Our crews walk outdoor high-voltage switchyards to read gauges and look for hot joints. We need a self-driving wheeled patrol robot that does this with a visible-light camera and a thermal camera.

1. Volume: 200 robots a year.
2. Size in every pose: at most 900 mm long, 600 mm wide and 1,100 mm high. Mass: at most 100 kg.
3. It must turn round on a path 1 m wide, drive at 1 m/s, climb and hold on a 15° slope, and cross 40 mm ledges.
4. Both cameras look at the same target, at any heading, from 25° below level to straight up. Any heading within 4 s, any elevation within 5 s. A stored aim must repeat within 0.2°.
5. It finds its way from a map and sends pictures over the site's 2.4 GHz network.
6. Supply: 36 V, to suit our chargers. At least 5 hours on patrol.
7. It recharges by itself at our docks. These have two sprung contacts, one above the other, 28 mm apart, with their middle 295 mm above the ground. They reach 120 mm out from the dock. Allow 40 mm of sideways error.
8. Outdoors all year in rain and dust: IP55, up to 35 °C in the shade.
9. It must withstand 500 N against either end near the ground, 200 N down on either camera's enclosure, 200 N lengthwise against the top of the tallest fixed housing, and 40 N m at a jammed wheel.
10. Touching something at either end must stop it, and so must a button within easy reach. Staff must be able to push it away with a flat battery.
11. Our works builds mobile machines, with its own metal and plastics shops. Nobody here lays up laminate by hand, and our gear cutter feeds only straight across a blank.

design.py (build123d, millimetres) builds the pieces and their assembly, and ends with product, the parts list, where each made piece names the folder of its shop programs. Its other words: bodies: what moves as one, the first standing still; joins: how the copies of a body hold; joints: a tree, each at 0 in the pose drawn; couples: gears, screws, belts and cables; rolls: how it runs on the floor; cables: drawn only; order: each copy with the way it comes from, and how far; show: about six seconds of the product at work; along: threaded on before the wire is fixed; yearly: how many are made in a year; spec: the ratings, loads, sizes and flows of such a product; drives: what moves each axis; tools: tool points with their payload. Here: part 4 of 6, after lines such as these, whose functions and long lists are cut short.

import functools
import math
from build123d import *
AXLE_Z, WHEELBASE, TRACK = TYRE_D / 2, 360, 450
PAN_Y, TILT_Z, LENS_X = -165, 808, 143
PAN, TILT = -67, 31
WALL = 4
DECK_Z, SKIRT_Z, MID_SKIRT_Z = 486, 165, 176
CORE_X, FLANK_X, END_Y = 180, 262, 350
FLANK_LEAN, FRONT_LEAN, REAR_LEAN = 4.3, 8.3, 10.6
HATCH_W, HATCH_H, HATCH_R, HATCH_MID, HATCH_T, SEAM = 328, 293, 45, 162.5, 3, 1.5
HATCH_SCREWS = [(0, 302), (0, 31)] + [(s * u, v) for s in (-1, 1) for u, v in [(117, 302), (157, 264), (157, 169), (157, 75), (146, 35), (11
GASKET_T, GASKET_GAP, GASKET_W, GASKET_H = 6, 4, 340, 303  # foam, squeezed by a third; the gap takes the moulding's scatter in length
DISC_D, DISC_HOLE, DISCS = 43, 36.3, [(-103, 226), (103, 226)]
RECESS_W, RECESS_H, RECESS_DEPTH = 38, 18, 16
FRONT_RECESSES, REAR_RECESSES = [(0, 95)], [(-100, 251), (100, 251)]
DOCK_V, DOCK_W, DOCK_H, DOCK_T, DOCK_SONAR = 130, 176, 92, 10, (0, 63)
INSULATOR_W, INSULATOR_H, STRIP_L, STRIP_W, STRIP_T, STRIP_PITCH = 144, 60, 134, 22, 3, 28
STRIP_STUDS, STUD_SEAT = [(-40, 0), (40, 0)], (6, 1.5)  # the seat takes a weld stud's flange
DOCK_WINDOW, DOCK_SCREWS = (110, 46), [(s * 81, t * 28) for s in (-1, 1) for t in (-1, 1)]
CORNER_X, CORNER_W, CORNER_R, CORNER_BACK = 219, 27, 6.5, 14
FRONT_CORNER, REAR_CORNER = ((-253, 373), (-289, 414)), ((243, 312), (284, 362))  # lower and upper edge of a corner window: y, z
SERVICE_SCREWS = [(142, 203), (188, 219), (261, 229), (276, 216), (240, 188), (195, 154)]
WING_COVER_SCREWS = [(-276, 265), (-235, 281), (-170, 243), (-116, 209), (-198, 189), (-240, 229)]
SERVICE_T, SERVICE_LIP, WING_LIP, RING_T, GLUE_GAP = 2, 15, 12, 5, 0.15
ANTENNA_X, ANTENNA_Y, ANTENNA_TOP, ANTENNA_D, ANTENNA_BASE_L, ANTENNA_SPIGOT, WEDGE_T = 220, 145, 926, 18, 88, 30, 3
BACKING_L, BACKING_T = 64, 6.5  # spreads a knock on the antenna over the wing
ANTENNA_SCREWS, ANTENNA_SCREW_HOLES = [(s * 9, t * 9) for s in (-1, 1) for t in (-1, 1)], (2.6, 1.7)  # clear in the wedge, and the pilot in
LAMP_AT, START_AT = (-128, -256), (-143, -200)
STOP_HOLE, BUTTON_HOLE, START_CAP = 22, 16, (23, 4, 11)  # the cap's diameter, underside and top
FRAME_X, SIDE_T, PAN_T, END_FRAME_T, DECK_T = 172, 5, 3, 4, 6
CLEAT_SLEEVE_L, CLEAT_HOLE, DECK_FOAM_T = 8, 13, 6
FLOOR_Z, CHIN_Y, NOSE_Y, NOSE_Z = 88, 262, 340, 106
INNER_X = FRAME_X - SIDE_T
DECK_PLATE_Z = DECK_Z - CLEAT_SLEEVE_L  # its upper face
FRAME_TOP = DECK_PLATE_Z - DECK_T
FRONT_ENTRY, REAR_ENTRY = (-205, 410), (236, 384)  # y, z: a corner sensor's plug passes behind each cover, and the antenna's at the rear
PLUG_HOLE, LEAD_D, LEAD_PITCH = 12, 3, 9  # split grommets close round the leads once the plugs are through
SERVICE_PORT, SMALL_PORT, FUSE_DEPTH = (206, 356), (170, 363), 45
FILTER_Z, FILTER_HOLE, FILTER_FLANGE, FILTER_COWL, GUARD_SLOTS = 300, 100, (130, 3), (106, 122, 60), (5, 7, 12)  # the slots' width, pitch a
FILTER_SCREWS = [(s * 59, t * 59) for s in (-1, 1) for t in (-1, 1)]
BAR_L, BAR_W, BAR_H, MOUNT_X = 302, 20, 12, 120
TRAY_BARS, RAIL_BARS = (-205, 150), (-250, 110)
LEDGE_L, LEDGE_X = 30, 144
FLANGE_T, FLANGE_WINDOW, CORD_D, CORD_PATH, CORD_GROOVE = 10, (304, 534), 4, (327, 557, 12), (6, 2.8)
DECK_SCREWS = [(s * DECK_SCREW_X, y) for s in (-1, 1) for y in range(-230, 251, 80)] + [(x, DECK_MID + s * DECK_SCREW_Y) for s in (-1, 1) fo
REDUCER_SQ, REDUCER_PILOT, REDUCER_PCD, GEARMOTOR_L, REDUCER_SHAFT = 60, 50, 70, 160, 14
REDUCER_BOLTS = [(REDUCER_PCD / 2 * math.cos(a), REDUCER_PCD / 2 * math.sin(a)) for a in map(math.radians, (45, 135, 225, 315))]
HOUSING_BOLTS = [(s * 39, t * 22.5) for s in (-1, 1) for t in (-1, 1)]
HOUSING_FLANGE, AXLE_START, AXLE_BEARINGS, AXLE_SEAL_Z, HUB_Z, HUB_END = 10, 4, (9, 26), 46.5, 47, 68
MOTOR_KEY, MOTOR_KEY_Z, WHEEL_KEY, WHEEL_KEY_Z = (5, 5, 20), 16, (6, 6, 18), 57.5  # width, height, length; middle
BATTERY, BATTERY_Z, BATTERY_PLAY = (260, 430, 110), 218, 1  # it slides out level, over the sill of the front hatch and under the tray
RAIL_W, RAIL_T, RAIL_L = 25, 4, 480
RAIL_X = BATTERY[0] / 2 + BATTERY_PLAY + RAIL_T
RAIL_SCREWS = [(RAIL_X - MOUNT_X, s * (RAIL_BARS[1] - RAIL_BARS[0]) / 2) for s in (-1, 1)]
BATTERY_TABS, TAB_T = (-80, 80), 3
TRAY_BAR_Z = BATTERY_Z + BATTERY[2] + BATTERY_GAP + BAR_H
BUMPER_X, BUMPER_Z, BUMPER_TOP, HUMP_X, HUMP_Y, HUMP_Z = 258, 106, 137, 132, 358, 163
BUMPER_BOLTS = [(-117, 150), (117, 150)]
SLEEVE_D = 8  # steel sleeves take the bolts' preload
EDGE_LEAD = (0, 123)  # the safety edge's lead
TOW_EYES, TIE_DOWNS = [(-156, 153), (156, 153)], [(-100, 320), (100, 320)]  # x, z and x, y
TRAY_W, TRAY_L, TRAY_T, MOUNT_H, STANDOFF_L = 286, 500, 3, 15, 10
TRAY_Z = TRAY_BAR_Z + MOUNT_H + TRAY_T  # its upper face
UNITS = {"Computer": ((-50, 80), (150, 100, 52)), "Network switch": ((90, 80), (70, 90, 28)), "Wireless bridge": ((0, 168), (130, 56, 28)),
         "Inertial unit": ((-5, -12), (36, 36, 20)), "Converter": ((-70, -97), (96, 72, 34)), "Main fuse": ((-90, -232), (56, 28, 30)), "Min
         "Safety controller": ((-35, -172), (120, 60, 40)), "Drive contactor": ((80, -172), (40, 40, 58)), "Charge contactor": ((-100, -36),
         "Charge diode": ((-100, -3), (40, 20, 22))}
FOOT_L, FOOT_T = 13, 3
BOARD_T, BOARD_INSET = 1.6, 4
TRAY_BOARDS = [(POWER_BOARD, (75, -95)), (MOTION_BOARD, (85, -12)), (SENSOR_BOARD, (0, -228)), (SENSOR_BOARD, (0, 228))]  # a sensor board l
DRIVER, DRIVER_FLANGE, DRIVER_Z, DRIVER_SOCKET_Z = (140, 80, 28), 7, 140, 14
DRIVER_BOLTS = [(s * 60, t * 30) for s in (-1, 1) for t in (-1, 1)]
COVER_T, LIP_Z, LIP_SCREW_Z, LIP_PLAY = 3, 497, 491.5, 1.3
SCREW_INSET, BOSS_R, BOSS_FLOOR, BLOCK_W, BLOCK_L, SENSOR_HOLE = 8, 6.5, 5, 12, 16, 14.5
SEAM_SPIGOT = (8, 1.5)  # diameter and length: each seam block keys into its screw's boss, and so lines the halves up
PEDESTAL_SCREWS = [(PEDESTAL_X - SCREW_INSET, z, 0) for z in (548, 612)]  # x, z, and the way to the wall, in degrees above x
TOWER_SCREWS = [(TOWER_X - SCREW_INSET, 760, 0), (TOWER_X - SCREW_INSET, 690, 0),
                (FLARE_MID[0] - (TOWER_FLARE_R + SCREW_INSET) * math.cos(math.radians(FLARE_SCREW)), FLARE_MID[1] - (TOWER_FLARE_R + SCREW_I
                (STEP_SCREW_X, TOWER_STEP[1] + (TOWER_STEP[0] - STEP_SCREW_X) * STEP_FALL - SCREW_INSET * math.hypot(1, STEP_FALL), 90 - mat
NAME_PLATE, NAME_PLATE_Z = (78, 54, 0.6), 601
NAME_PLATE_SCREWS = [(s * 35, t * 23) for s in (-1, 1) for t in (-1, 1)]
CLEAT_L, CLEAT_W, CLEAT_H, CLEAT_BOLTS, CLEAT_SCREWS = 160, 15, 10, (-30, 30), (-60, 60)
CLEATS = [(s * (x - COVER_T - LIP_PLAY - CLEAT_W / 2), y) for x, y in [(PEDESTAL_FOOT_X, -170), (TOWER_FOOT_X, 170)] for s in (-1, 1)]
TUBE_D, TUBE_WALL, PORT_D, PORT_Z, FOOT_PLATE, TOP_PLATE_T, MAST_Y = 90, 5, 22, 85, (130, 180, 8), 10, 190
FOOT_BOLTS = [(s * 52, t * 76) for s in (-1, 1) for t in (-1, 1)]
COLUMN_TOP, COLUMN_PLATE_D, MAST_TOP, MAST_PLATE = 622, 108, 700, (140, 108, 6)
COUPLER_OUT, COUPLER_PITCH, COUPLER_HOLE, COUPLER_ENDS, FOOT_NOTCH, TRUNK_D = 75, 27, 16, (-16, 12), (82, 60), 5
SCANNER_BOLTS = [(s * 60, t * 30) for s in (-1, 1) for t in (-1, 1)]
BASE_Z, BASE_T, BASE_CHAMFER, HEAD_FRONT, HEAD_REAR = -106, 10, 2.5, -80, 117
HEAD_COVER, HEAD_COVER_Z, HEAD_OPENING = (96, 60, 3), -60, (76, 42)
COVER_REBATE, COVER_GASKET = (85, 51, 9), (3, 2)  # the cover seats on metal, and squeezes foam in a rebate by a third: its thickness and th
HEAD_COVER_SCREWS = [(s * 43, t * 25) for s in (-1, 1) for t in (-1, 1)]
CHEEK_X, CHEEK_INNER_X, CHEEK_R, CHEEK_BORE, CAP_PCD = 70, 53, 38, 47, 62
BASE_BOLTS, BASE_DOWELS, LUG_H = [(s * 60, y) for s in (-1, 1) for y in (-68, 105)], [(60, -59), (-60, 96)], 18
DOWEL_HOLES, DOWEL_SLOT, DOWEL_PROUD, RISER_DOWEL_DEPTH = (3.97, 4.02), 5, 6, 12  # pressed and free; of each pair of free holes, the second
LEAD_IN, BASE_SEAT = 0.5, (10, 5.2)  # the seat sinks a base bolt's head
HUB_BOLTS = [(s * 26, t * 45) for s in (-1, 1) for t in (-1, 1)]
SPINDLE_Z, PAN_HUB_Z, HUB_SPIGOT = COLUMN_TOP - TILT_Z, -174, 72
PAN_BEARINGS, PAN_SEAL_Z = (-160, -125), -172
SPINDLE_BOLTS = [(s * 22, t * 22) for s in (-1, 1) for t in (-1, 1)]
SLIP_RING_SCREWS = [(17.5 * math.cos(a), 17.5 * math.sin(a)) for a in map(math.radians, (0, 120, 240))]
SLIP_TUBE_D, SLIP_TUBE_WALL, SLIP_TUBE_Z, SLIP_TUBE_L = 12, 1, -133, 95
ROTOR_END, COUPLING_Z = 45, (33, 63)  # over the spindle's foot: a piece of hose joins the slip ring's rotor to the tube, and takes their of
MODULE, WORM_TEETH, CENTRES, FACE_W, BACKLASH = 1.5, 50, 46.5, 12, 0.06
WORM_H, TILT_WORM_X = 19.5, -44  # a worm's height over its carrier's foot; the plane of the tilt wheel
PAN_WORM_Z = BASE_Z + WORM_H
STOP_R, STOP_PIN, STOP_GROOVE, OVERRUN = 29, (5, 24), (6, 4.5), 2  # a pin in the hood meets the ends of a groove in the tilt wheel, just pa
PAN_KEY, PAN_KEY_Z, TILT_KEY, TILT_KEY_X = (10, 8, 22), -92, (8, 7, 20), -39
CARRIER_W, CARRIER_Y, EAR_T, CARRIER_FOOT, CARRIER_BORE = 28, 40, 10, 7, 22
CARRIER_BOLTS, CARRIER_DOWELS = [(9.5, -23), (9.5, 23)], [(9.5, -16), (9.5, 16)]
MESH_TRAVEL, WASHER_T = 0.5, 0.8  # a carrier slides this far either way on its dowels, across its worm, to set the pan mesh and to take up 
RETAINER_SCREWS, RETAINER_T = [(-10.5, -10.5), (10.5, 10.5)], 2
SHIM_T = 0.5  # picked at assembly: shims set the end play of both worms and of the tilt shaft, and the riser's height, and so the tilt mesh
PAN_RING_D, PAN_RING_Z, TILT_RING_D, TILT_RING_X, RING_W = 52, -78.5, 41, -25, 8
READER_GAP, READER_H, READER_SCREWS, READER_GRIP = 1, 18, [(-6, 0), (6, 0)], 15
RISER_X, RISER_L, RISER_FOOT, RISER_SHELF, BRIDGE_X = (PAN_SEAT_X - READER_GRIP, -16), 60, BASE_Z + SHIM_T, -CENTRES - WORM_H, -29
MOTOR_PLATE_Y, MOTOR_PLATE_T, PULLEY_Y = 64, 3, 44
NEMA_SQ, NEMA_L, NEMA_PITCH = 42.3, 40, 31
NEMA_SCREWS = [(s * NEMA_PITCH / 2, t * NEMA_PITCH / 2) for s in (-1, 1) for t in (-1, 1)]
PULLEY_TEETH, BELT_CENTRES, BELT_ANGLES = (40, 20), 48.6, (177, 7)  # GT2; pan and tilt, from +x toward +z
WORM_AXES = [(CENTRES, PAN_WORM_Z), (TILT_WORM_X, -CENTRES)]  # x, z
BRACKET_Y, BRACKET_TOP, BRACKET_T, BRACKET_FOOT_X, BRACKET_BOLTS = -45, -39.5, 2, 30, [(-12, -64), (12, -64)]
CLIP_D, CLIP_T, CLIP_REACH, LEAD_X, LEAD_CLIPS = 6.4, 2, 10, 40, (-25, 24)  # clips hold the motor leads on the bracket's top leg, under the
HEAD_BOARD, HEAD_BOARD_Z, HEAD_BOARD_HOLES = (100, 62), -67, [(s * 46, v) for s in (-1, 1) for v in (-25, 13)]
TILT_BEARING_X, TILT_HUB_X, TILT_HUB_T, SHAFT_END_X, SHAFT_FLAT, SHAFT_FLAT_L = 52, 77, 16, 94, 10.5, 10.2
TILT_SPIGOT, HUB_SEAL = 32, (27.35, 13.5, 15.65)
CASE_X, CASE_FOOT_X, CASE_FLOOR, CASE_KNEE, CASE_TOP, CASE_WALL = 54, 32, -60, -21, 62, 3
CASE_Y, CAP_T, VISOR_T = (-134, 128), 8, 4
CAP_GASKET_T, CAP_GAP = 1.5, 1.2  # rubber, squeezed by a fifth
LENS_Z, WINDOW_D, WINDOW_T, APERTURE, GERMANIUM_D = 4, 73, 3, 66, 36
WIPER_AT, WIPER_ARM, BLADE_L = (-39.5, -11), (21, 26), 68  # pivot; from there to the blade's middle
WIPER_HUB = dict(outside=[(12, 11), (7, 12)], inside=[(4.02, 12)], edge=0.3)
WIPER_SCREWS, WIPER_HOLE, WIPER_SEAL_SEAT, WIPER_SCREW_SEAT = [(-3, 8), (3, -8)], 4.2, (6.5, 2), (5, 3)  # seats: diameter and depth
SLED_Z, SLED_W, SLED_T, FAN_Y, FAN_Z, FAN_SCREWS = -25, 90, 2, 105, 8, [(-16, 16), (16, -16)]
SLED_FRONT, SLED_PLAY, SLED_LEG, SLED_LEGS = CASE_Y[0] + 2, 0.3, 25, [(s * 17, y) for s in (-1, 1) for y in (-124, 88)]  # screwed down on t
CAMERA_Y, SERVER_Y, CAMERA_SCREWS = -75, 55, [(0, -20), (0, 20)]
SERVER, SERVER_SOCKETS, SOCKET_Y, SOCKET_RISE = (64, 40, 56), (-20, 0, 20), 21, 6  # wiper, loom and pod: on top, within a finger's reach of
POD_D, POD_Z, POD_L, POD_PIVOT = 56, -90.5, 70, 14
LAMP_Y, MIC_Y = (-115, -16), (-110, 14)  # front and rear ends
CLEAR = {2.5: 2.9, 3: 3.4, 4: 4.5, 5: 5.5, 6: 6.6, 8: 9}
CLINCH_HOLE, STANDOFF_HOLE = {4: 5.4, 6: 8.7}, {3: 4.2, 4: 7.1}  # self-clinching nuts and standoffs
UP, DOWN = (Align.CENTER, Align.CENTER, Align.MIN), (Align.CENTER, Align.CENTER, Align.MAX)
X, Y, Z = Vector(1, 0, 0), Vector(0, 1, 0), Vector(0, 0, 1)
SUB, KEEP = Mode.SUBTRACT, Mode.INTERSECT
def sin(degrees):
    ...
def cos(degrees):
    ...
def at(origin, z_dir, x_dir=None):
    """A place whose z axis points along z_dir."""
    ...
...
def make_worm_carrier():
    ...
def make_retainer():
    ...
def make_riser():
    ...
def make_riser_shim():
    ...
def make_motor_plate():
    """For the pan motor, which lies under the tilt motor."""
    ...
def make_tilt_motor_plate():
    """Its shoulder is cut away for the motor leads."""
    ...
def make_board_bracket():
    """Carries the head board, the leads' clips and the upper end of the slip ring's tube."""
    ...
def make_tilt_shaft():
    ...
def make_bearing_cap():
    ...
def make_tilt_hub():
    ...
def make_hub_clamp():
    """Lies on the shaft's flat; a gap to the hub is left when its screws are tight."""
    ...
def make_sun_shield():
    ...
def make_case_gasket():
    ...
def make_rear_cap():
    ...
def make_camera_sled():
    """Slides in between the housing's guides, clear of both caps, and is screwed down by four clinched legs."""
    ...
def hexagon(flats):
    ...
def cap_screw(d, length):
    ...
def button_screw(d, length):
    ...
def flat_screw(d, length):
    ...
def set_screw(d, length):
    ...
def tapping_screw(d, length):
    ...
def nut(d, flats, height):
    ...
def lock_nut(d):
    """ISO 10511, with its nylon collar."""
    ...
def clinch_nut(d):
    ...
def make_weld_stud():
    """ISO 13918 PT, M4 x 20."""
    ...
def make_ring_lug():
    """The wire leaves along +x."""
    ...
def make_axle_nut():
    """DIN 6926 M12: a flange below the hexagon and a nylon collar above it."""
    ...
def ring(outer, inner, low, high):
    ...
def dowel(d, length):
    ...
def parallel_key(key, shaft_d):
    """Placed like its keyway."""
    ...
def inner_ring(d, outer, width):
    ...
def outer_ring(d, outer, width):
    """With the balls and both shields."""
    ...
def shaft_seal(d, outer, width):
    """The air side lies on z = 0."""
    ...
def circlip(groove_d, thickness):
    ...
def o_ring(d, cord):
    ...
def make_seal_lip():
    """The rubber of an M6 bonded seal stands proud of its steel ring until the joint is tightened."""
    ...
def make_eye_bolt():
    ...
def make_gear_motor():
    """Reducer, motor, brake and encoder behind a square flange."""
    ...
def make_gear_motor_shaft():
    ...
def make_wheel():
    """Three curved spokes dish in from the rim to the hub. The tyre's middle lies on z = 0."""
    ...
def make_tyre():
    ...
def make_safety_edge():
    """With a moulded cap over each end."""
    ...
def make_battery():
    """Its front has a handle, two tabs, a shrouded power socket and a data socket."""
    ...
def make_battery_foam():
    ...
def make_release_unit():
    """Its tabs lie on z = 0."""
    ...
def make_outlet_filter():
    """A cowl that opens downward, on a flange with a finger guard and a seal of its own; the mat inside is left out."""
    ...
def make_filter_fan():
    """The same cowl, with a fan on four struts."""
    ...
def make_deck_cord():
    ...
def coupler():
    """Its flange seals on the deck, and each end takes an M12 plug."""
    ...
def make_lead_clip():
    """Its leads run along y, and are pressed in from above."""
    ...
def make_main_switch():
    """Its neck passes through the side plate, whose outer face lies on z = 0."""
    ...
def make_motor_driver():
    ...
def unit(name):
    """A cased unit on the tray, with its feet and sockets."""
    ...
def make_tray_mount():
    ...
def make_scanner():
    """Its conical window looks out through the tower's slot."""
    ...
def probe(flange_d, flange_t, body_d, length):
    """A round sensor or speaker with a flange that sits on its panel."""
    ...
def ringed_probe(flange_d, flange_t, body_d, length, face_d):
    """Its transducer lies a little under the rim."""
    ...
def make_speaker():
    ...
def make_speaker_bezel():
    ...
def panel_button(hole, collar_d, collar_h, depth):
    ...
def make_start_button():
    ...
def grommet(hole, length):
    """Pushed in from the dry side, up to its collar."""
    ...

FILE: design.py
@functools.cache
def port_grommet(lead_d):
    """A lip lies on each side of the wall, and each of two leads is gripped in a hole of its own."""
    with BuildPart() as sleeve:
        pad(disc(PORT_D + 4), 0, 2)
        pad(disc(PORT_D + 0.6), -TUBE_WALL - 2, 0)
        pad(disc(PORT_D + 2), -TUBE_WALL - 4, -TUBE_WALL - 2)
        bore([Pos(s * LEAD_PITCH / 2, 0, 2) for s in (-1, 1)], lead_d, TUBE_WALL + 6)
    return sleeve.part


def make_drain_valve():
    """A duckbill, which lets water out of the tub and none in."""
    with BuildPart() as valve:
        pad(disc(PLUG_HOLE + 4), 0, 1)
        pad(disc(PLUG_HOLE + 0.6), -PAN_T - 1, 0)
        loft([Pos(0, 0, -PAN_T - 1) * oblong(10, 10, 4), Pos(0, 0, -PAN_T - 10) * oblong(11, 2, 0.8)], ruled=True)
        bore([Pos(0, 0, 1)], 7, PAN_T + 3)
    return valve.part


def make_stop_head():
    with BuildPart() as head:
        revolve(Plane.XZ * rounded([(0, 11, 0), (0, 24, 0), (17.5, 23, 2), (17.5, 19, 1), (14, 17, 0), (13, 11, 0)]), Axis.Z)
    return head.part


def make_status_lamp():
    with BuildPart() as lamp:
        add(panel_button(BUTTON_HOLE, 19, 22, 32))
        fillet(lamp.faces().sort_by(Axis.Z)[-1].edges(), 8)
    return lamp.part


def make_antenna_socket():
    with BuildPart() as socket:
        pad(oblong(24, 24, 3), 0, 2)
        pad(disc(16), -18, 14)
        bore(spots(Location(), ANTENNA_SCREWS, 2), 2.4, 2)
    return socket.part


def make_antenna_base():
    with BuildPart() as base:
        turned([(20, 16), (18.6, 19), (20, ANTENNA_BASE_L - 18), (21, ANTENNA_BASE_L)], [(16, 11), (0, ANTENNA_BASE_L)])
        pad(hexagon(21) - disc(19), 2, 14)  # the coupling nut
        bore([Pos(0, 0, ANTENNA_BASE_L)], ANTENNA_D + 0.1, ANTENNA_SPIGOT)
    return base.part


def make_antenna_rod():
    length = ANTENNA_TOP - round(ANTENNA_Z) - WEDGE_T - 4 - ANTENNA_BASE_L + ANTENNA_SPIGOT
    return plain(dict(outside=[(ANTENNA_D, length - 17), (ANTENNA_D + 4, length)], edge=1.2))


def make_slip_ring():
    """The flange's upper face lies on z = 0."""
    with BuildPart() as stator:
        pad(disc(44), -2.4, 0)
        pad(disc(22), -12, 32)
        bore([Pos(0, 0, 32)], SLIP_TUBE_D + 0.1, 10)
        bore(spots(Location(), SLIP_RING_SCREWS), CLEAR[3], 2.4)
    return stator.part


def make_spindle_nut():
    with BuildPart() as locknut:
        turned([(52, 8)], [(35, 8)], edge=1)
        with PolarLocations(26, 4):
            Box(4, 5, 20, mode=SUB)
    return locknut.part


def make_reader():
    with BuildPart() as reader:
        pad(oblong(20, 9, 1), 0, READER_H)
        bore([at((u, v, 0), -Z) for u, v in READER_SCREWS], 3, 6)
    return reader.part


def make_stepper():
    """NEMA 17; the shaft leaves along +z."""
    with BuildPart() as motor:
        pad(oblong(NEMA_SQ, NEMA_SQ, 6), -NEMA_L, 0)
        pad(oblong(60, 60) - oblong(NEMA_SQ - 0.6, NEMA_SQ - 0.6, 10), 9 - NEMA_L, -8, mode=SUB)
        pad(disc(22), 0, 2)
        bore([Pos(0, 0, 2)], 5.1, 32)
        bore(spots(Location(), NEMA_SCREWS), 3, 4.5)
    return motor.part


@functools.cache
def flatted_shaft(d, low, high, flat):
    with BuildPart() as shaft:
        pad(disc(d), low, high)
        pad(oblong(2, d, 0, d / 2 + 0.5), high - flat, high, mode=SUB)
    return shaft.part


def pulley_d(teeth):
    return round(2 * teeth / math.pi - 0.5, 2)


@functools.cache
def pulley(teeth, bore_d, hub_d, screw_d):
    """GT2, with the hub from z = 0 to 7 and the teeth beyond it."""
    d = pulley_d(teeth)
    with BuildPart() as wheel:
        pad(disc(d), 8, 15)
        with Locations((0, 0, 8)), PolarLocations(d / 2 - 0.15, teeth):
            Cylinder(0.6, 7, align=UP, mode=SUB)
        pad(disc(hub_d), 0, 7)
        for low in (7, 15):
            pad(disc(d + 3), low, low + 1)
        bore([Pos(0, 0, 16)], bore_d, 16)
        bore([at((hub_d / 2, 0, 3.5), X)], screw_d, hub_d / 2)
    return wheel.part


def make_belt():
    big, small = (pulley_d(teeth) / 2 for teeth in PULLEY_TEETH)
    lean = math.degrees(math.asin((big - small) / BELT_CENTRES))
    loops = []
    for t in (0, 0.8):
        a, b = ((x + (r + t) * sin(lean), (r + t) * cos(lean)) for x, r in ((0, big), (BELT_CENTRES, small)))
        with BuildLine() as loop:
            Line(a, b)
            ThreePointArc(b, (BELT_CENTRES + small + t, 0), (b[0], -b[1]))
            Line((b[0], -b[1]), (a[0], -a[1]))
            ThreePointArc((a[0], -a[1]), (-big - t, 0), a)
        loops.append(Face(loop.wire()))
    with BuildPart() as belt:
        pad(loops[1] - loops[0], -3, 3)
    return belt.part


def sled_unit(width, height, length):
    """A case that stands on the sled and is screwed from below."""
    pad(oblong(width, length, 3), 0, height)
    bore([at((u, v, 0), -Z) for u, v in CAMERA_SCREWS], 3, 6)


def make_zoom_camera():
    with BuildPart() as camera:
        sled_unit(50, 58, 70)
        pad(disc(50, 0, LENS_Z - SLED_Z) - disc(40, 0, LENS_Z - SLED_Z), 30, CAMERA_Y - CASE_Y[0] - 1, ACROSS)
    return camera.part


def make_thermal_camera():
    with BuildPart() as camera:
        sled_unit(46, 52, 60)
        pad(disc(42, 0, LENS_Z - SLED_Z), 30, CAMERA_Y - CASE_Y[0] - 1, ACROSS)
    return camera.part


def make_video_server():
    with BuildPart() as server:
        sled_unit(*SERVER)
        for x in SERVER_SOCKETS:
            pad(disc(11, x, SOCKET_Y), SERVER[1], SERVER[1] + SOCKET_RISE)
    return server.part


def make_fan():
    with BuildPart() as fan:
        pad(oblong(40, 40, 3) - disc(37), 0, 10)
        pad(disc(20), 0, 9)
        with PolarLocations(14, 4, 45):
            Box(11, 2, 2, align=UP)
        bore(spots(Location(), FAN_SCREWS, 10), CLEAR[3], 10)
    return fan.part


def make_wiper_motor():
    with BuildPart() as motor:
        pad(disc(22), -22, 0)
        pad(disc(21), -62, -22)
        bore([Location()], 4.1, 10)
        bore(spots(Location(), WIPER_SCREWS), 2.5, 4)
    return motor.part


def make_lamp_module():
    """Three reflector cups."""
    with BuildPart() as module:
        pad(disc(41.8), -22, 0)
        with PolarLocations(10.5, 3, 90):
            Cone(2.5, 8.5, 9, align=DOWN, mode=SUB)
    return module.part


def make_wiper_blade():
    """The lip lies on z = 0."""
    with BuildPart() as blade:
        pad(rounded([(-0.4, 0, 0), (-2.5, 3, 0), (-2.5, 6, 0), (2.5, 6, 0), (2.5, 3, 0), (0.4, 0, 0)]), -BLADE_L / 2, BLADE_L / 2, ACROSS)
        pad(oblong(7, 24, 2), 4, 9.2)
        bore([Pos(0, 0, 9.2)], 3, 4.6)
    return blade.part


# ================================================================ where the pieces go
WHEELS = [(s, t) for t in (-1, 1) for s in (-1, 1)]
DRIVES = [at((s * FRAME_X, t * WHEELBASE / 2, AXLE_Z), X * s, Y * s) for s, t in WHEELS]
TYRES = [drive * Pos(0, 0, TRACK / 2 - FRAME_X) * Rot(0, 0, -75) for drive in DRIVES]
AXLES = [tyre * Pos(0, 0, FRAME_X - TRACK / 2) for tyre in TYRES]
DRIVERS = [at((s * INNER_X, 0, DRIVER_Z), -X * s, -Y * s) for s in (-1, 1)]
BATTERY_AT = Pos(0, 0, BATTERY_Z)
RAILS = [Pos(0, sum(RAIL_BARS) / 2, BATTERY_Z - RAIL_T) * end * Pos(-RAIL_X, 0) for end in ENDS[::-1]]
BARS = [Pos(0, y, z) for ys, z in ((TRAY_BARS, TRAY_BAR_Z), (RAIL_BARS, BATTERY_Z - RAIL_T)) for y in ys]
LEDGES = [bar * end * Pos(INNER_X, 0, -BAR_H) for end in ENDS for bar in BARS]
RELEASE_AT = BARS[2] * at((0, -BAR_W / 2, -BAR_H / 2), -Y)
FILTERS = [at((s * FRAME_X, 0, FILTER_Z), X * s, Y * s) for s in (-1, 1)]
SERVICE_PORTS, SMALL_PORTS = ([at((s * FRAME_X, *port), X * s) for s in (-1, 1)] for port in (SERVICE_PORT, SMALL_PORT))
TRAY = Pos(0, 0, TRAY_Z)
UNIT_FEET = [p for name, (place, _) in UNITS.items() for p in spots(TRAY * Pos(*place), foot_holes(name))]
BOARDS = [Pos(*place, TRAY_Z - TRAY_T + STANDOFF_L) for _, place in TRAY_BOARDS]
BOARD_SPOTS = [p for board, (size, _) in zip(BOARDS, TRAY_BOARDS) for p in spots(board, board_holes(size))]
HATCHES = [end * Pos(0, 0, -WALL) for end in (FRONT, REAR)]
DOCK = HATCHES[1] * Pos(0, DOCK_V, HATCH_T)
STRIPS = [DOCK * Pos(0, s * STRIP_PITCH / 2, DOCK_T - STRIP_T) for s in (-1, 1)]
STUDS = [p * Rot(180, 0, 0) for s in STRIPS for p in spots(s, STRIP_STUDS)]
STUD_GRIP = DOCK_T - STRIP_T + HATCH_T + 1  # through the insulator
LUGS = [p * Pos(0, 0, STUD_GRIP + 4) for p in STUDS[::2]]
EYES = [end * p for end in ENDS for p in spots(NOSE, TOW_EYES) + CHIN_SPOTS]
BUMPER_NUTS = [p * Rot(180, 0, 0) for end in ENDS for p in spots(end * NOSE, BUMPER_BOLTS, -PAN_T)]
NOSE_NUTS = [p * Pos(0, 0, -PAN_T) * Rot(180, 0, 0) for p in EYES] + [p * Pos(0, 0, 1) for p in BUMPER_NUTS]
POCKETS = spots(HATCHES[0], FRONT_RECESSES) + spots(HATCHES[1], REAR_RECESSES)
LEFT_FLANK = at((-FLANK_X, 0, SKIRT_Z), (cos(FLANK_LEAN), 0, -sin(FLANK_LEAN)), Y)  # its z points inward
FLANK_COVERS = [LEFT_FLANK * Pos(0, 0, SERVICE_T / 2), FLANK * Pos(0, 0, -SERVICE_T / 2)]
SERVICE_SPOTS = [p for screws in (SERVICE_SCREWS, WING_COVER_SCREWS) for p in [q * Rot(180, 0, 0) for q in spots(LEFT_FLANK, screws)] + spots(FLANK, screws)]
CORNERS = [Pos(-2 * CORNER_X, 0), Location()]
RANGE_EYES = [c * corner_eye(edges) for edges in (FRONT_CORNER, REAR_CORNER) for c in CORNERS] + [p * Pos(0, 0, -RECESS_DEPTH) for p in POCKETS] + [TOWER_EYE]
ANTENNAS = [Pos(s * ANTENNA_X, ANTENNA_Y, ANTENNA_Z + WEDGE_T) for s in (-1, 1)]
UNDER_WING = Pos(0, 0, -WEDGE_T - BACKING_T - WALL / cos(WING_SLOPE)) * Rot(180, 0, 0)
UNDER_DECK = Pos(0, 0, -WALL) * Rot(180, 0, 0)
BUTTONS = [TOWER_STOP] + [Pos(*place, DECK_Z) for place in (LAMP_AT, START_AT)]
CLEAT_SPOTS = [Pos(x, y, DECK_Z) * Rot(0, 0, 90) for x, y in CLEATS]
SEAMS = screw_places(TOWER_SEAMS[0], TOWER_SCREWS) + screw_places(PEDESTAL_SEAMS[1], PEDESTAL_SCREWS)
SPINDLE_AT, ON_SPINDLE = Pos(0, PAN_Y, COLUMN_TOP), Pos(0, PAN_Y, TILT_Z)
HEAD = Pos(0, PAN_Y, TILT_Z) * Rot(0, 0, PAN)
CRADLE = HEAD * Rot(-TILT, 0, 0)
SHAFT = HEAD * at((0, 0, 0), X, -Y) * Rot(0, 0, -TILT)  # along the tilt axis, x toward the lenses
CHEEKS = [HEAD * at((0, 0, 0), X * s) for s in (-1, 1)]
SHAFT_ENDS = [CRADLE * at((0, 0, 0), X * s, -Z) for s in (-1, 1)]
# Each worm is turned as far as its wheel's gap stands off the line of centres
WORMS = [HEAD * at((CENTRES, 0, PAN_WORM_Z), Y, X) * Rot(0, 0, PAN * WORM_TEETH) * Pos(0, 0, -CARRIER_Y),
         HEAD * at((TILT_WORM_X, 0, -CENTRES), -Y, -Z) * Rot(0, 0, -(90 + TILT) * WORM_TEETH) * Rot(180, 0, 0) * Pos(0, 0, -CARRIER_Y)]
EARS = [HEAD * c * end * ACROSS * Pos(0, WORM_H, CARRIER_Y) for c, ends in zip(CARRIERS, (ENDS[::-1], ENDS)) for end in ends]  # front, rear
WORM_PULLEYS = [w * Pos(0, 0, CARRIER_Y + PULLEY_Y + 16) * Rot(180, 0, 0) for w in WORMS]
MOTORS = [HEAD * face for face in MOTOR_FACES]
MOTOR_PULLEYS = [m * Pos(0, 0, MOTOR_PLATE_Y + MOTOR_PLATE_T - PULLEY_Y - 16) * Rot(0, 0, 90) for m in MOTORS]
BELTS = [HEAD * at((x, PULLEY_Y + 4.5, z), -Y) * Rot(0, 0, angle) for (x, z), angle in zip(WORM_AXES, BELT_ANGLES)]
HEAD_BOARD_AT = at((0, BRACKET_Y - 8, HEAD_BOARD_Z), -Y)
READERS = [HEAD * PAN_READER, HEAD * TILT_READER]
CLIPS = [(HEAD * clip, BRACKET_T) for clip in BRACKET_CLIPS] + [(HEAD * MOTOR_CLIP, MOTOR_PLATE_T)]  # each with the thickness of its sheet
CASES = [CRADLE * Pos(s * LENS_X, 0) for s in (-1, 1)]  # zoom, thermal
FRONT_CAPS = [case * at((0, CASE_Y[0] - CAP_GAP, 0), -Y) for case in CASES]
REAR_CAPS = [case * at((0, CASE_Y[1] + CAP_GAP, 0), Y, -X) for case in CASES]
PODS = [case * at((0, y[1], POD_Z), -Y) for case, y in zip(CASES, (LAMP_Y, MIC_Y))]
YOKES = [case * Pos(0, y[1] - POD_PIVOT, CASE_FLOOR) for case, y in zip(CASES, (LAMP_Y, MIC_Y))]
FANS = [case * at((0, FAN_Y, FAN_Z), -Y) for case in CASES]
FRONT_ENTRIES, REAR_ENTRIES = ([at((s * INNER_X, *entry), X * -s) for s in (-1, 1)] for entry in (FRONT_ENTRY, REAR_ENTRY))
GROMMETS = FRONT_ENTRIES + [end * NOSE * Pos(*EDGE_LEAD, -PAN_T) * Rot(180, 0, 0) for end in ENDS]
POST_PORTS = [Pos(0, y, DECK_PLATE_Z + FOOT_PLATE[2]) * tube_port(way) for y, way in ((MAST_Y, X), (PAN_Y, -Y))]
WIPER = FRONT_CAPS[0] * Pos(*WIPER_AT)
LEAF_Z = CAP_T + 1 + WIPER_HUB["outside"][0][1]
CLAMPS = [e * at((SHAFT_FLAT, 0, TILT_HUB_X + SHAFT_FLAT_L / 2), X) for e in SHAFT_ENDS]
SLED_FEET = [case * at((x, y, CASE_FLOOR), -Z) for case in CASES for x, y in SLED_LEGS]
FLIP = Rot(180, 0, 0)

if __name__ == "__main__":
    side_plate, end_frame, gasket, lead_clip = make_side_plate(), make_end_frame(), make_hatch_gasket(), make_lead_clip()
    axle_housing, axle, axle_spacer, seal_sleeve, axle_nut = make_axle_housing(), make_axle(), make_axle_spacer(), make_seal_sleeve(), make_axle_nut()
    gear_motor, gear_motor_shaft, wheel, tyre = make_gear_motor(), make_gear_motor_shaft(), make_wheel(), make_tyre()
    driver, mount, cleat, deck_pad = make_motor_driver(), make_tray_mount(), make_cleat(), make_deck_pad()
    beam, safety_edge, eye_bolt, foot_plate = make_bumper_beam(), make_safety_edge(), make_eye_bolt(), make_foot_plate()
    front_corner, rear_corner, pocket, charging_strip = make_front_corner(), make_rear_corner(), make_sensor_pocket(), make_charging_strip()
    service_cover, wedge, antenna_socket, antenna_base, antenna_rod = make_service_cover(), make_antenna_wedge(), make_antenna_socket(), make_antenna_base(), make_antenna_rod()
    worm, carrier, retainer, stepper, belt, reader = make_worm(), make_worm_carrier(), make_retainer(), make_stepper(), make_belt(), make_reader()
    bearing_cap, tilt_hub, shield, case_gasket, rear_cap = make_bearing_cap(), make_tilt_hub(), make_sun_shield(), make_case_gasket(), make_rear_cap()
    block, flare_block, backing, weld_stud, ring_lug = make_seam_block(), make_flare_block(), make_antenna_backing(), make_weld_stud(), make_ring_lug()
    ledge, tray_bar, battery_foam, seal_lip = make_ledge(), make_tray_bar(), make_battery_foam(), make_seal_lip()
    sled, server, fan, hub_clamp = make_camera_sled(), make_video_server(), make_fan(), make_hub_clamp()
    rail, sensor_board, wing_cover = make_battery_rail(), make_sensor_board(), make_wing_cover()
    assembly = Compound(children=[
        *[SIDE * Pos(0, 0, x) * side_plate for x in (-FRAME_X, INNER_X)],  # Side plate
        make_belly_pan(),  # Belly pan-1
        Pos(0, 0, FLOOR_Z + PAN_T) * make_drain_valve(),  # Drain valve-1
        *[end * Pos(0, 0, FRAME_FACE) * end_frame for end in (FRONT, REAR)],  # End frame
        Pos(0, 0, FRAME_TOP) * make_deck_flange(),  # Deck flange-1
        *[p * ledge for p in LEDGES],  # Ledge
        *[p * ring(STANDOFF_HOLE[4], 4, 0, END_FRAME_T + GASKET_GAP) for end in (FRONT, REAR) for p in spots(end, HATCH_SCREWS, FRAME_FACE - END_FRAME_T)],  # Hatch standoff
        *[p * FLIP * clinch_nut(6) for d in DRIVES for p in spots(d, HOUSING_BOLTS, -SIDE_T)],  # Housing nut
        *[d * axle_housing for d in DRIVES],  # Axle housing
        *[a * Pos(0, 0, AXLE_START) * axle for a in AXLES],  # Axle
        *[d * Pos(0, 0, z) * inner_ring(25, 47, 12) for d in DRIVES for z in AXLE_BEARINGS],  # Axle bearing inner
        *[d * Pos(0, 0, z) * outer_ring(25, 47, 12) for d in DRIVES for z in AXLE_BEARINGS],  # Axle bearing outer
        *[d * Pos(0, 0, AXLE_BEARINGS[0] + 12) * axle_spacer for d in DRIVES],  # Axle spacer
        *[d * Pos(0, 0, AXLE_BEARINGS[0] - 1.75) * circlip(49.5, 1.75) for d in DRIVES],  # Axle circlip
        *[d * Pos(0, 0, AXLE_SEAL_Z) * FLIP * shaft_seal(30, 40, 7) for d in DRIVES],  # Axle seal
        *[d * Pos(0, 0, AXLE_BEARINGS[1] + 12) * seal_sleeve for d in DRIVES],  # Seal sleeve
        *[d * gear_motor for d in DRIVES],  # Gear motor
        *[a * gear_motor_shaft for a in AXLES],  # Gear motor shaft
        *[a * at((0, 0, MOTOR_KEY_Z), X, Z) * parallel_key(MOTOR_KEY, REDUCER_SHAFT) for a in AXLES],  # Motor key
        *[p * cap_screw(5, 20) for d in DRIVES for p in spots(d, REDUCER_BOLTS, HOUSING_FLANGE)],  # Reducer bolt
        *[p * cap_screw(6, 20) for d in DRIVES for p in spots(d, HOUSING_BOLTS, HOUSING_FLANGE)],  # Housing bolt
        *[a * at((0, 0, WHEEL_KEY_Z), X, Z) * parallel_key(WHEEL_KEY, 20) for a in AXLES],  # Wheel key
        *[t * wheel for t in TYRES],  # Wheel
        *[t * tyre for t in TYRES],  # Tyre
        *[a * Pos(0, 0, HUB_END) * axle_nut for a in AXLES],  # Axle nut
        BATTERY_AT * make_battery(),  # Battery-1
        *[BARS[0] * p * Pos(0, 0, TAB_T) * cap_screw(5, 16) for p in tab_holes()],  # Battery screw
        *[r * rail for r in RAILS],  # Battery rail
        *[p * flat_screw(4, 16) for r in RAILS for p in spots(r, RAIL_SCREWS, RAIL_T)],  # Rail screw
        *[p * tray_bar for p in BARS],  # Tray bar
        *[BARS[1] * Pos(x, 0, -BAR_H) * battery_foam for x in BATTERY_TABS],  # Battery foam
        *[p * Pos(LEDGE_X - INNER_X, 0, BAR_H) * cap_screw(5, 20) for p in LEDGES],  # Tray bar screw
        RELEASE_AT * make_release_unit(),  # Release unit-1
        *[BARS[2] * p * Pos(0, 0, TAB_T) * cap_screw(5, 16) for p in tab_holes()],  # Release screw
        *[Pos(s * MOUNT_X, y, TRAY_BAR_Z) * mount for s in (-1, 1) for y in TRAY_BARS],  # Tray mount
        TRAY * make_tray(),  # Tray-1
        *[TRAY * Pos(s * MOUNT_X, y) * lock_nut(4) for s in (-1, 1) for y in TRAY_BARS],  # Tray nut
        TRAY * Pos(*UNITS["Computer"][0]) * unit("Computer"),  # Computer-1
        TRAY * Pos(*UNITS["Network switch"][0]) * unit("Network switch"),  # Network switch-1
        TRAY * Pos(*UNITS["Wireless bridge"][0]) * unit("Wireless bridge"),  # Wireless bridge-1
        TRAY * Pos(*UNITS["Inertial unit"][0]) * unit("Inertial unit"),  # Inertial unit-1
        TRAY * Pos(*UNITS["Converter"][0]) * unit("Converter"),  # Converter-1
        TRAY * Pos(*UNITS["Main fuse"][0]) * unit("Main fuse"),  # Main fuse-1
        TRAY * Pos(*UNITS["Minus bar"][0]) * unit("Minus bar"),  # Minus bar-1
        TRAY * Pos(*UNITS["Safety controller"][0]) * unit("Safety controller"),  # Safety controller-1
        TRAY * Pos(*UNITS["Drive contactor"][0]) * unit("Drive contactor"),  # Drive contactor-1
        TRAY * Pos(*UNITS["Charge contactor"][0]) * unit("Charge contactor"),  # Charge contactor-1
        TRAY * Pos(*UNITS["Charge diode"][0]) * unit("Charge diode"),  # Charge diode-1
        *[p * Pos(0, 0, -TRAY_T) * FLIP * clinch_nut(4) for p in UNIT_FEET],  # Unit nut
        *[p * Pos(0, 0, FOOT_T) * cap_screw(4, 10) for p in UNIT_FEET],  # Unit screw

        *[p * Pos(0, 0, -STANDOFF_L) * ring(STANDOFF_HOLE[3], 3, 0, STANDOFF_L) for p in BOARD_SPOTS],  # Tray standoff
        BOARDS[0] * make_power_board(),  # Power board-1
        BOARDS[1] * make_motion_board(),  # Motion board-1
        *[b * sensor_board for b in BOARDS[2:]],  # Sensor board
        *[p * Pos(0, 0, BOARD_T) * button_screw(3, 6) for p in BOARD_SPOTS + spots(HEAD * HEAD_BOARD_AT, HEAD_BOARD_HOLES)],  # Board screw
        *[d * driver for d in DRIVERS],  # Motor driver
        *[p * cap_screw(4, 12) for d in DRIVERS for p in spots(d, DRIVER_BOLTS, DRIVER_FLANGE)],  # Driver screw
        SERVICE_PORTS[1] * make_main_switch(),  # Main switch-1
        SERVICE_PORTS[0] * panel_button(STOP_HOLE, 30, 12, 32),  # Charger socket-1
        *[p * nut(STOP_HOLE, 27, 5) for p in (SERVICE_PORTS[0] * Pos(0, 0, -SIDE_T) * FLIP, SERVICE_PORTS[1])],  # Service nut
        SMALL_PORTS[0] * panel_button(BUTTON_HOLE, 20, 10, 32),  # Tow switch-1
        SMALL_PORTS[1] * panel_button(BUTTON_HOLE, 20, 24, FUSE_DEPTH),  # Charge fuse-1
        *[p * Pos(0, 0, -SIDE_T) * FLIP * nut(BUTTON_HOLE, 19, 4) for p in SMALL_PORTS],  # Small port nut
        FILTERS[0] * make_outlet_filter(),  # Outlet filter-1
        FILTERS[1] * make_filter_fan(),  # Filter fan-1
        *[p * button_screw(4, 10) for f in FILTERS for p in spots(f, FILTER_SCREWS, FILTER_FLANGE[1])],  # Filter screw
        Pos(0, 0, DECK_PLATE_Z) * make_deck_plate(),  # Deck plate-1
        Pos(0, 0, FRAME_TOP + CORD_GROOVE[1] - CORD_D / 2) * make_deck_cord(),  # Deck cord-1
        *[Pos(x, y, DECK_PLATE_Z) * flat_screw(4, 16) for x, y in DECK_SCREWS],  # Deck screw
        *[p * coupler() for p in COUPLERS["Power"]],  # Power coupler
        *[p * coupler() for p in COUPLERS["Network"]],  # Network coupler
        *[p * coupler() for p in COUPLERS["Sensor"]],  # Sensor coupler
        STOP_COUPLER * coupler(),  # Stop coupler-1
        *[p * Pos(0, 0, -DECK_T) * FLIP * nut(COUPLER_HOLE, 19, 4) for p in ALL_COUPLERS],  # Coupler nut
        *[c * Pos(0, 0, -CLEAT_SLEEVE_L) * deck_pad for c in CLEAT_SPOTS],  # Deck pad
        *[c * Pos(x, 0) * ring(SLEEVE_D, 5.3, -CLEAT_SLEEVE_L, 0) for c in CLEAT_SPOTS for x in CLEAT_BOLTS],  # Cleat sleeve
        Pos(0, 0, DECK_PLATE_Z) * make_deck_gasket(),  # Deck gasket-1
        *[p * grommet(PLUG_HOLE, 8) for p in GROMMETS],  # Grommet
        *[p * port_grommet(LEAD_D) for p in REAR_ENTRIES],  # Port grommet
        *[p * port_grommet(TRUNK_D) for p in POST_PORTS],  # Post grommet
        *[end * beam for end in ENDS],  # Bumper beam
        *[p * ring(SLEEVE_D, 6.2, 0, HUMP_Y - NOSE_Y) for end in ENDS for p in spots(end * NOSE, BUMPER_BOLTS)],  # Bumper sleeve
        *[end * safety_edge for end in ENDS],  # Safety edge
        *[p * ring(12, 6.4, 0, 1.6) for end in ENDS for p in spots(end * NOSE, BUMPER_BOLTS, HUMP_Y - NOSE_Y)],  # Bumper washer
        *[p * button_screw(6, 35) for end in ENDS for p in spots(end * NOSE, BUMPER_BOLTS, HUMP_Y - NOSE_Y + 1.6)],  # Bumper bolt
        *[p * Pos(0, 0, 1) * eye_bolt for p in EYES],  # Eye bolt
        *[p * ring(11, 8.25, 0, 1) for p in EYES + BUMPER_NUTS],  # Bonded seal
        *[p * seal_lip for p in EYES + BUMPER_NUTS],  # Bonded seal lip
        *[p * lock_nut(6) for p in NOSE_NUTS],  # Bumper nut
        *[end * Pos(0, 0, FRAME_FACE) * gasket for end in (FRONT, REAR)],  # Hatch gasket
        make_body_shell(),  # Body shell-1
        *[c * front_corner for c in CORNERS],  # Front corner
        *[c * rear_corner for c in CORNERS],  # Rear corner
        *[p * ring(SENSOR_HOLE - 0.2, 0, -20, 0) for p in RANGE_EYES],  # Range sensor
        LEFT_FLANK * make_service_ring_left(),  # Service ring left-1
        FLANK * make_service_ring_right(),  # Service ring right-1
        LEFT_FLANK * make_wing_ring_left(),  # Wing ring left-1
        FLANK * make_wing_ring_right(),  # Wing ring right-1
        *[p * Pos(0, 0, -SERVICE_T) * ring(4, 3, -5, 0) for p in SERVICE_SPOTS],  # Service insert
        *[p * service_cover for p in FLANK_COVERS],  # Service cover
        *[p * wing_cover for p in FLANK_COVERS],  # Wing cover
        *[p * button_screw(3, 6) for p in SERVICE_SPOTS],  # Service screw
        *[a * wedge for a in ANTENNAS],  # Antenna wedge
        *[a * UNDER_WING * backing for a in ANTENNAS],  # Antenna backing
        *[a * antenna_socket for a in ANTENNAS],  # Antenna socket
        *[p * tapping_screw(2.2, 13) for a in ANTENNAS for p in spots(a, ANTENNA_SCREWS, 2)],  # Antenna screw
        *[a * UNDER_WING * nut(16, 19, 4) for a in ANTENNAS],  # Antenna nut
        *[a * Pos(0, 0, 3) * antenna_base for a in ANTENNAS],  # Antenna base
        *[a * Pos(0, 0, 3 + ANTENNA_BASE_L - ANTENNA_SPIGOT) * antenna_rod for a in ANTENNAS],  # Antenna rod
        BUTTONS[0] * panel_button(STOP_HOLE, 27, 11, 45),  # Stop button-1
        BUTTONS[0] * make_stop_head(),  # Stop head-1
        BUTTONS[0] * Pos(0, 0, -COVER_T) * FLIP * nut(STOP_HOLE, 27, 5),  # Stop nut-1
        BUTTONS[1] * make_status_lamp(),  # Status lamp-1
        BUTTONS[2] * make_start_button(),  # Start button-1
        *[b * UNDER_DECK * nut(BUTTON_HOLE, 19, 4) for b in BUTTONS[1:]],  # Button nut
        *[c * cleat for c in CLEAT_SPOTS],  # Cleat
        *[c * Pos(x, 0, CLEAT_H) * cap_screw(5, 25) for c in CLEAT_SPOTS for x in CLEAT_BOLTS],  # Cleat bolt
        HATCHES[0] * make_front_hatch(),  # Front hatch-1
        HATCHES[1] * make_rear_hatch(),  # Rear hatch-1
        *[p * button_screw(4, 10) for h in HATCHES for p in spots(h, HATCH_SCREWS, HATCH_T)],  # Hatch screw
        *[p * probe(DISC_D, 1.5, DISC_HOLE - 0.3, 22) for p in spots(HATCHES[0], DISCS, HATCH_T)],  # Sonar disc
        *[p * pocket for p in POCKETS],  # Sensor pocket
        HATCHES[1] * Pos(*DOCK_SONAR, HATCH_T) * ringed_probe(34, 10, 22, 20, 19),  # Dock sonar-1
        DOCK * make_dock_insulator(),  # Dock insulator-1
        DOCK * make_dock_frame(),  # Dock frame-1
        *[p * FLIP * tapping_screw(2.9, 9.5) for p in spots(DOCK, DOCK_SCREWS, -HATCH_T)],  # Dock screw
        *[s * charging_strip for s in STRIPS],  # Charging strip
        *[p * weld_stud for p in STUDS],  # Strip stud
        *[p * Pos(0, 0, STUD_GRIP) * ring(9, 4.3, 0, 0.8) for p in STUDS],  # Strip washer
        *[p * Pos(0, 0, STUD_GRIP + 0.8) * nut(4, 7, 3.2) for p in STUDS],  # Strip nut
        *[p * ring_lug for p in LUGS],  # Ring lug
        *[p * Pos(0, 0, 1) * nut(4, 7, 3.2) for p in LUGS],  # Lug nut
        *[p * foot_plate for p in (MAST_AT, COLUMN_AT)],  # Foot plate
        *[p * cap_screw(6, 16) for foot in (MAST_AT, COLUMN_AT) for p in spots(foot, FOOT_BOLTS, FOOT_PLATE[2])],  # Foot bolt
        Pos(0, MAST_Y, DECK_PLATE_Z + FOOT_PLATE[2]) * make_mast_tube(),  # Mast tube-1
        Pos(0, MAST_Y, MAST_TOP) * make_mast_plate(),  # Mast plate-1
        Pos(0, MAST_Y, MAST_TOP) * make_scanner(),  # Laser scanner-1
        *[p * FLIP * cap_screw(5, 16) for p in spots(Pos(0, MAST_Y, MAST_TOP), SCANNER_BOLTS, -MAST_PLATE[2])],  # Scanner bolt
        make_tower_front(),  # Tower front-1
        make_tower_rear(),  # Tower rear-1
        make_slot_liner(),  # Slot liner-1
        SPEAKER_AT * make_speaker(),  # Speaker-1
        SPEAKER_AT * make_speaker_bezel(),  # Speaker bezel-1
        NAME_PLATE_AT * make_name_plate(),  # Name plate-1
        *[p * tapping_screw(2.2, 6.5) for p in spots(NAME_PLATE_AT, NAME_PLATE_SCREWS, NAME_PLATE[2])],  # Name plate screw
        *[p * ringed_probe(17, 1.5, SENSOR_HOLE - 0.2, 18, 10) for p in EAR_SONARS + BROW_SONARS],  # Sonar probe
        make_pedestal_front(),  # Pedestal front-1
        make_pedestal_rear(),  # Pedestal rear-1
        *[p * FLIP * block for k, p in enumerate(SEAMS) if k not in (2, 6)],  # Seam block
        *[SEAMS[k] * FLIP * flare_block for k in (2, 6)],  # Flare block
        *[p * Pos(0, 0, SEAM_SPIGOT[1]) * ring(5, 4, -8, 0) for p in SEAMS],  # Seam insert
        *[p * Pos(0, 0, BOSS_FLOOR) * cap_screw(4, 12) for p in SEAMS],  # Seam screw
        *[p * button_screw(4, 12) for p in lip_holes(CLEATS)],  # Lip screw
        COLUMN_AT * Pos(0, 0, FOOT_PLATE[2]) * make_column_tube(),  # Column tube-1
        SPINDLE_AT * make_column_plate(),  # Column plate-1
        SPINDLE_AT * make_pan_spindle(),  # Pan spindle-1
        *[p * FLIP * cap_screw(6, 20) for p in spots(SPINDLE_AT, SPINDLE_BOLTS, -TOP_PLATE_T)],  # Spindle bolt
        SPINDLE_AT * make_slip_ring(),  # Slip ring-1
        SPINDLE_AT * ring(SLIP_TUBE_D, 0, 22.1, ROTOR_END),  # Slip ring rotor-1
        SPINDLE_AT * ring(SLIP_TUBE_D + 4, SLIP_TUBE_D - 0.4, *COUPLING_Z),  # Slip ring coupling-1
        *[p * FLIP * cap_screw(3, 8) for p in spots(SPINDLE_AT, SLIP_RING_SCREWS, -2.4)],  # Slip ring screw
        HEAD * Pos(0, 0, SLIP_TUBE_Z) * make_slip_ring_tube(),  # Slip ring tube-1
        HEAD * Pos(0, 0, PAN_HUB_Z) * make_pan_hub(),  # Pan hub-1
        *[HEAD * Pos(0, 0, z) * inner_ring(35, 62, 14) for z in PAN_BEARINGS],  # Pan bearing inner
        *[HEAD * Pos(0, 0, z) * outer_ring(35, 62, 14) for z in PAN_BEARINGS],  # Pan bearing outer
        HEAD * Pos(0, 0, PAN_BEARINGS[0] + 14) * make_pan_spacer(),  # Pan spacer-1
        HEAD * Pos(0, 0, PAN_BEARINGS[0] - 2) * circlip(65, 2),  # Pan circlip-1
        HEAD * Pos(0, 0, PAN_SEAL_Z) * shaft_seal(45, 62, 8),  # Pan seal-1
        ON_SPINDLE * at((0, 0, PAN_KEY_Z), X, Z) * parallel_key(PAN_KEY, 35),  # Pan key-1
        ON_SPINDLE * Pos(0, 0, PAN_BEARINGS[1] + 14) * make_pan_wheel(),  # Pan wheel-1
        ON_SPINDLE * Pos(0, 0, PAN_RING_Z) * ring(PAN_RING_D, 35.05, 0, RING_W),  # Pan encoder ring-1
        ON_SPINDLE * Pos(0, 0, PAN_RING_Z + RING_W) * make_spindle_nut(),  # Spindle nut-1
        HEAD * Pos(0, 0, BASE_Z) * make_head_base(),  # Head base-1
        *[p * FLIP * cap_screw(5, 16) for p in spots(HEAD, HUB_BOLTS, BASE_Z - BASE_T - 8)],  # Hub bolt
        *[p * dowel(4, 16) for p in spots(HEAD, BASE_DOWELS, BASE_Z - BASE_T)],  # Base dowel
        HEAD * make_riser(),  # Riser-1
        HEAD * Pos(0, 0, RISER_FOOT) * make_riser_shim(),  # Riser shim-1
        *[HEAD * p * Pos(0, 0, DOWEL_PROUD - 16) * dowel(4, 16) for p in [q * Pos(0, 0, BASE_Z) for q in under_carriers(CARRIER_DOWELS)] + spots(CARRIERS[1], CARRIER_DOWELS)],  # Carrier dowel
        *[HEAD * c * carrier for c in CARRIERS],  # Worm carrier
        *[p * ring(9, 4.3, 0, WASHER_T) for c in CARRIERS for p in spots(HEAD * c, CARRIER_BOLTS, CARRIER_FOOT)],  # Carrier washer
        *[p * cap_screw(4, 16) for p in spots(HEAD * CARRIERS[0], CARRIER_BOLTS, CARRIER_FOOT + WASHER_T)],  # Carrier screw
        *[p * cap_screw(4, 55) for p in spots(HEAD * CARRIERS[1], CARRIER_BOLTS, CARRIER_FOOT + WASHER_T)],  # Riser screw
        *[w * worm for w in WORMS],  # Worm
        *[e * Pos(0, 0, -7) * inner_ring(8, 22, 7) for e in EARS],  # Worm bearing inner
        *[e * Pos(0, 0, -7) * outer_ring(8, 22, 7) for e in EARS],  # Worm bearing outer
        *[e * Pos(0, 0, -7 - SHIM_T) * ring(14, 8, 0, SHIM_T) for e in EARS[1::2]],  # Worm shim
        *[e * retainer for e in EARS],  # Retainer
        *[p * button_screw(3, 8) for e in EARS for p in spots(e, RETAINER_SCREWS, RETAINER_T)],  # Retainer screw
        *[p * pulley(PULLEY_TEETH[0], 8, 18, 4) for p in WORM_PULLEYS],  # Worm pulley
        *[p * at((8.5, 0, 3.5), X) * set_screw(4, 5) for p in WORM_PULLEYS],  # Worm set screw
        HEAD * make_motor_plate(),  # Motor plate-1
        HEAD * make_tilt_motor_plate(),  # Tilt motor plate-1
        *[p * ring(9, 4.3, 0, WASHER_T) for p in spots(HEAD, MOTOR_FEET, BASE_Z + MOTOR_PLATE_T)],  # Motor plate washer
        *[p * cap_screw(4, 12) for p in spots(HEAD, MOTOR_FEET, BASE_Z + MOTOR_PLATE_T + WASHER_T)],  # Motor plate screw
        *[m * stepper for m in MOTORS],  # Stepper
        *[m * Rot(0, 0, 90) * flatted_shaft(5, -29.9, 24, 15) for m in MOTORS],  # Stepper shaft
        *[p * cap_screw(3, 6) for m in MOTORS for p in spots(m, NEMA_SCREWS, MOTOR_PLATE_T)],  # Stepper screw
        *[p * pulley(PULLEY_TEETH[1], 5, 15, 3) for p in MOTOR_PULLEYS],  # Motor pulley
        *[p * at((7, 0, 3.5), X) * set_screw(3, 5) for p in MOTOR_PULLEYS],  # Motor set screw
        *[b * belt for b in BELTS],  # Belt
        HEAD * make_board_bracket(),  # Board bracket-1
        *[p * button_screw(4, 10) for p in spots(HEAD, BRACKET_BOLTS, BASE_Z + BRACKET_T)],  # Bracket screw
        *[p * ring(STANDOFF_HOLE[3], 3, 0, 8) for p in spots(HEAD * HEAD_BOARD_AT, HEAD_BOARD_HOLES, -8)],  # Head standoff
        HEAD * HEAD_BOARD_AT * make_head_board(),  # Head board-1
        *[r * reader for r in READERS],  # Encoder reader
        *[p * FLIP * button_screw(3, 20) for r in READERS for p in spots(r, READER_SCREWS, -READER_GRIP)],  # Reader screw
        *[p * lead_clip for p, _ in CLIPS],  # Lead clip
        *[p * Pos(0, 0, -t) * FLIP * clinch_nut(4) for p, t in CLIPS],  # Clip nut
        *[p * Pos(0, 0, CLIP_T) * button_screw(4, 8) for p, _ in CLIPS],  # Clip screw
        HEAD * make_head_hood(),  # Head hood-1
        *[p * FLIP * cap_screw(5, 16) for p in spots(HEAD, BASE_BOLTS, BASE_Z - BASE_T + BASE_SEAT[1])],  # Base bolt
        HEAD * BREATHER * ringed_probe(14, 4, 6, 7, 7),  # Breather-1
        HEAD * STOP_PIN_AT * FLIP * dowel(*STOP_PIN),  # Stop pin-1
        HEAD * HEAD_COVER_AT * Pos(0, 0, -COVER_GASKET[1]) * make_cover_gasket(),  # Cover gasket-1
        HEAD * HEAD_COVER_AT * make_head_cover(),  # Head cover-1
        *[p * button_screw(3, 8) for p in spots(HEAD * HEAD_COVER_AT, HEAD_COVER_SCREWS, HEAD_COVER[2])],  # Head cover screw
        SHAFT * Pos(0, 0, -SHAFT_END_X) * make_tilt_shaft(),  # Tilt shaft-1
        SHAFT * at((0, 0, TILT_KEY_X), X, Z) * parallel_key(TILT_KEY, 25),  # Tilt key-1
        SHAFT * Pos(0, 0, -TILT_BEARING_X) * make_tilt_wheel(),  # Tilt wheel-1
        SHAFT * Pos(0, 0, -TILT_BEARING_X) * wheel_screw() * Pos(0, 0, 0.5) * set_screw(5, 8),  # Wheel set screw-1
        SHAFT * Pos(0, 0, TILT_RING_X) * ring(TILT_RING_D, 30.05, 0, RING_W),  # Tilt encoder ring-1
        SHAFT * Pos(0, 0, TILT_BEARING_X - SHIM_T) * ring(35, 25, 0, SHIM_T),  # Tilt shim-1
        *[e * Pos(0, 0, TILT_HUB_X + sum(HUB_SEAL[1:]) / 2) * o_ring(25, 1.5) for e in SHAFT_ENDS],  # Housing seal
        *[c * Pos(0, 0, TILT_BEARING_X) * inner_ring(25, 47, 12) for c in CHEEKS],  # Tilt bearing inner
        *[c * Pos(0, 0, TILT_BEARING_X) * outer_ring(25, 47, 12) for c in CHEEKS],  # Tilt bearing outer
        *[c * Pos(0, 0, CHEEK_X - 6) * bearing_cap for c in CHEEKS],  # Bearing cap
        *[c * Pos(0, 0, CHEEK_X + 5.5) * FLIP * shaft_seal(25, 40, 7) for c in CHEEKS],  # Tilt seal
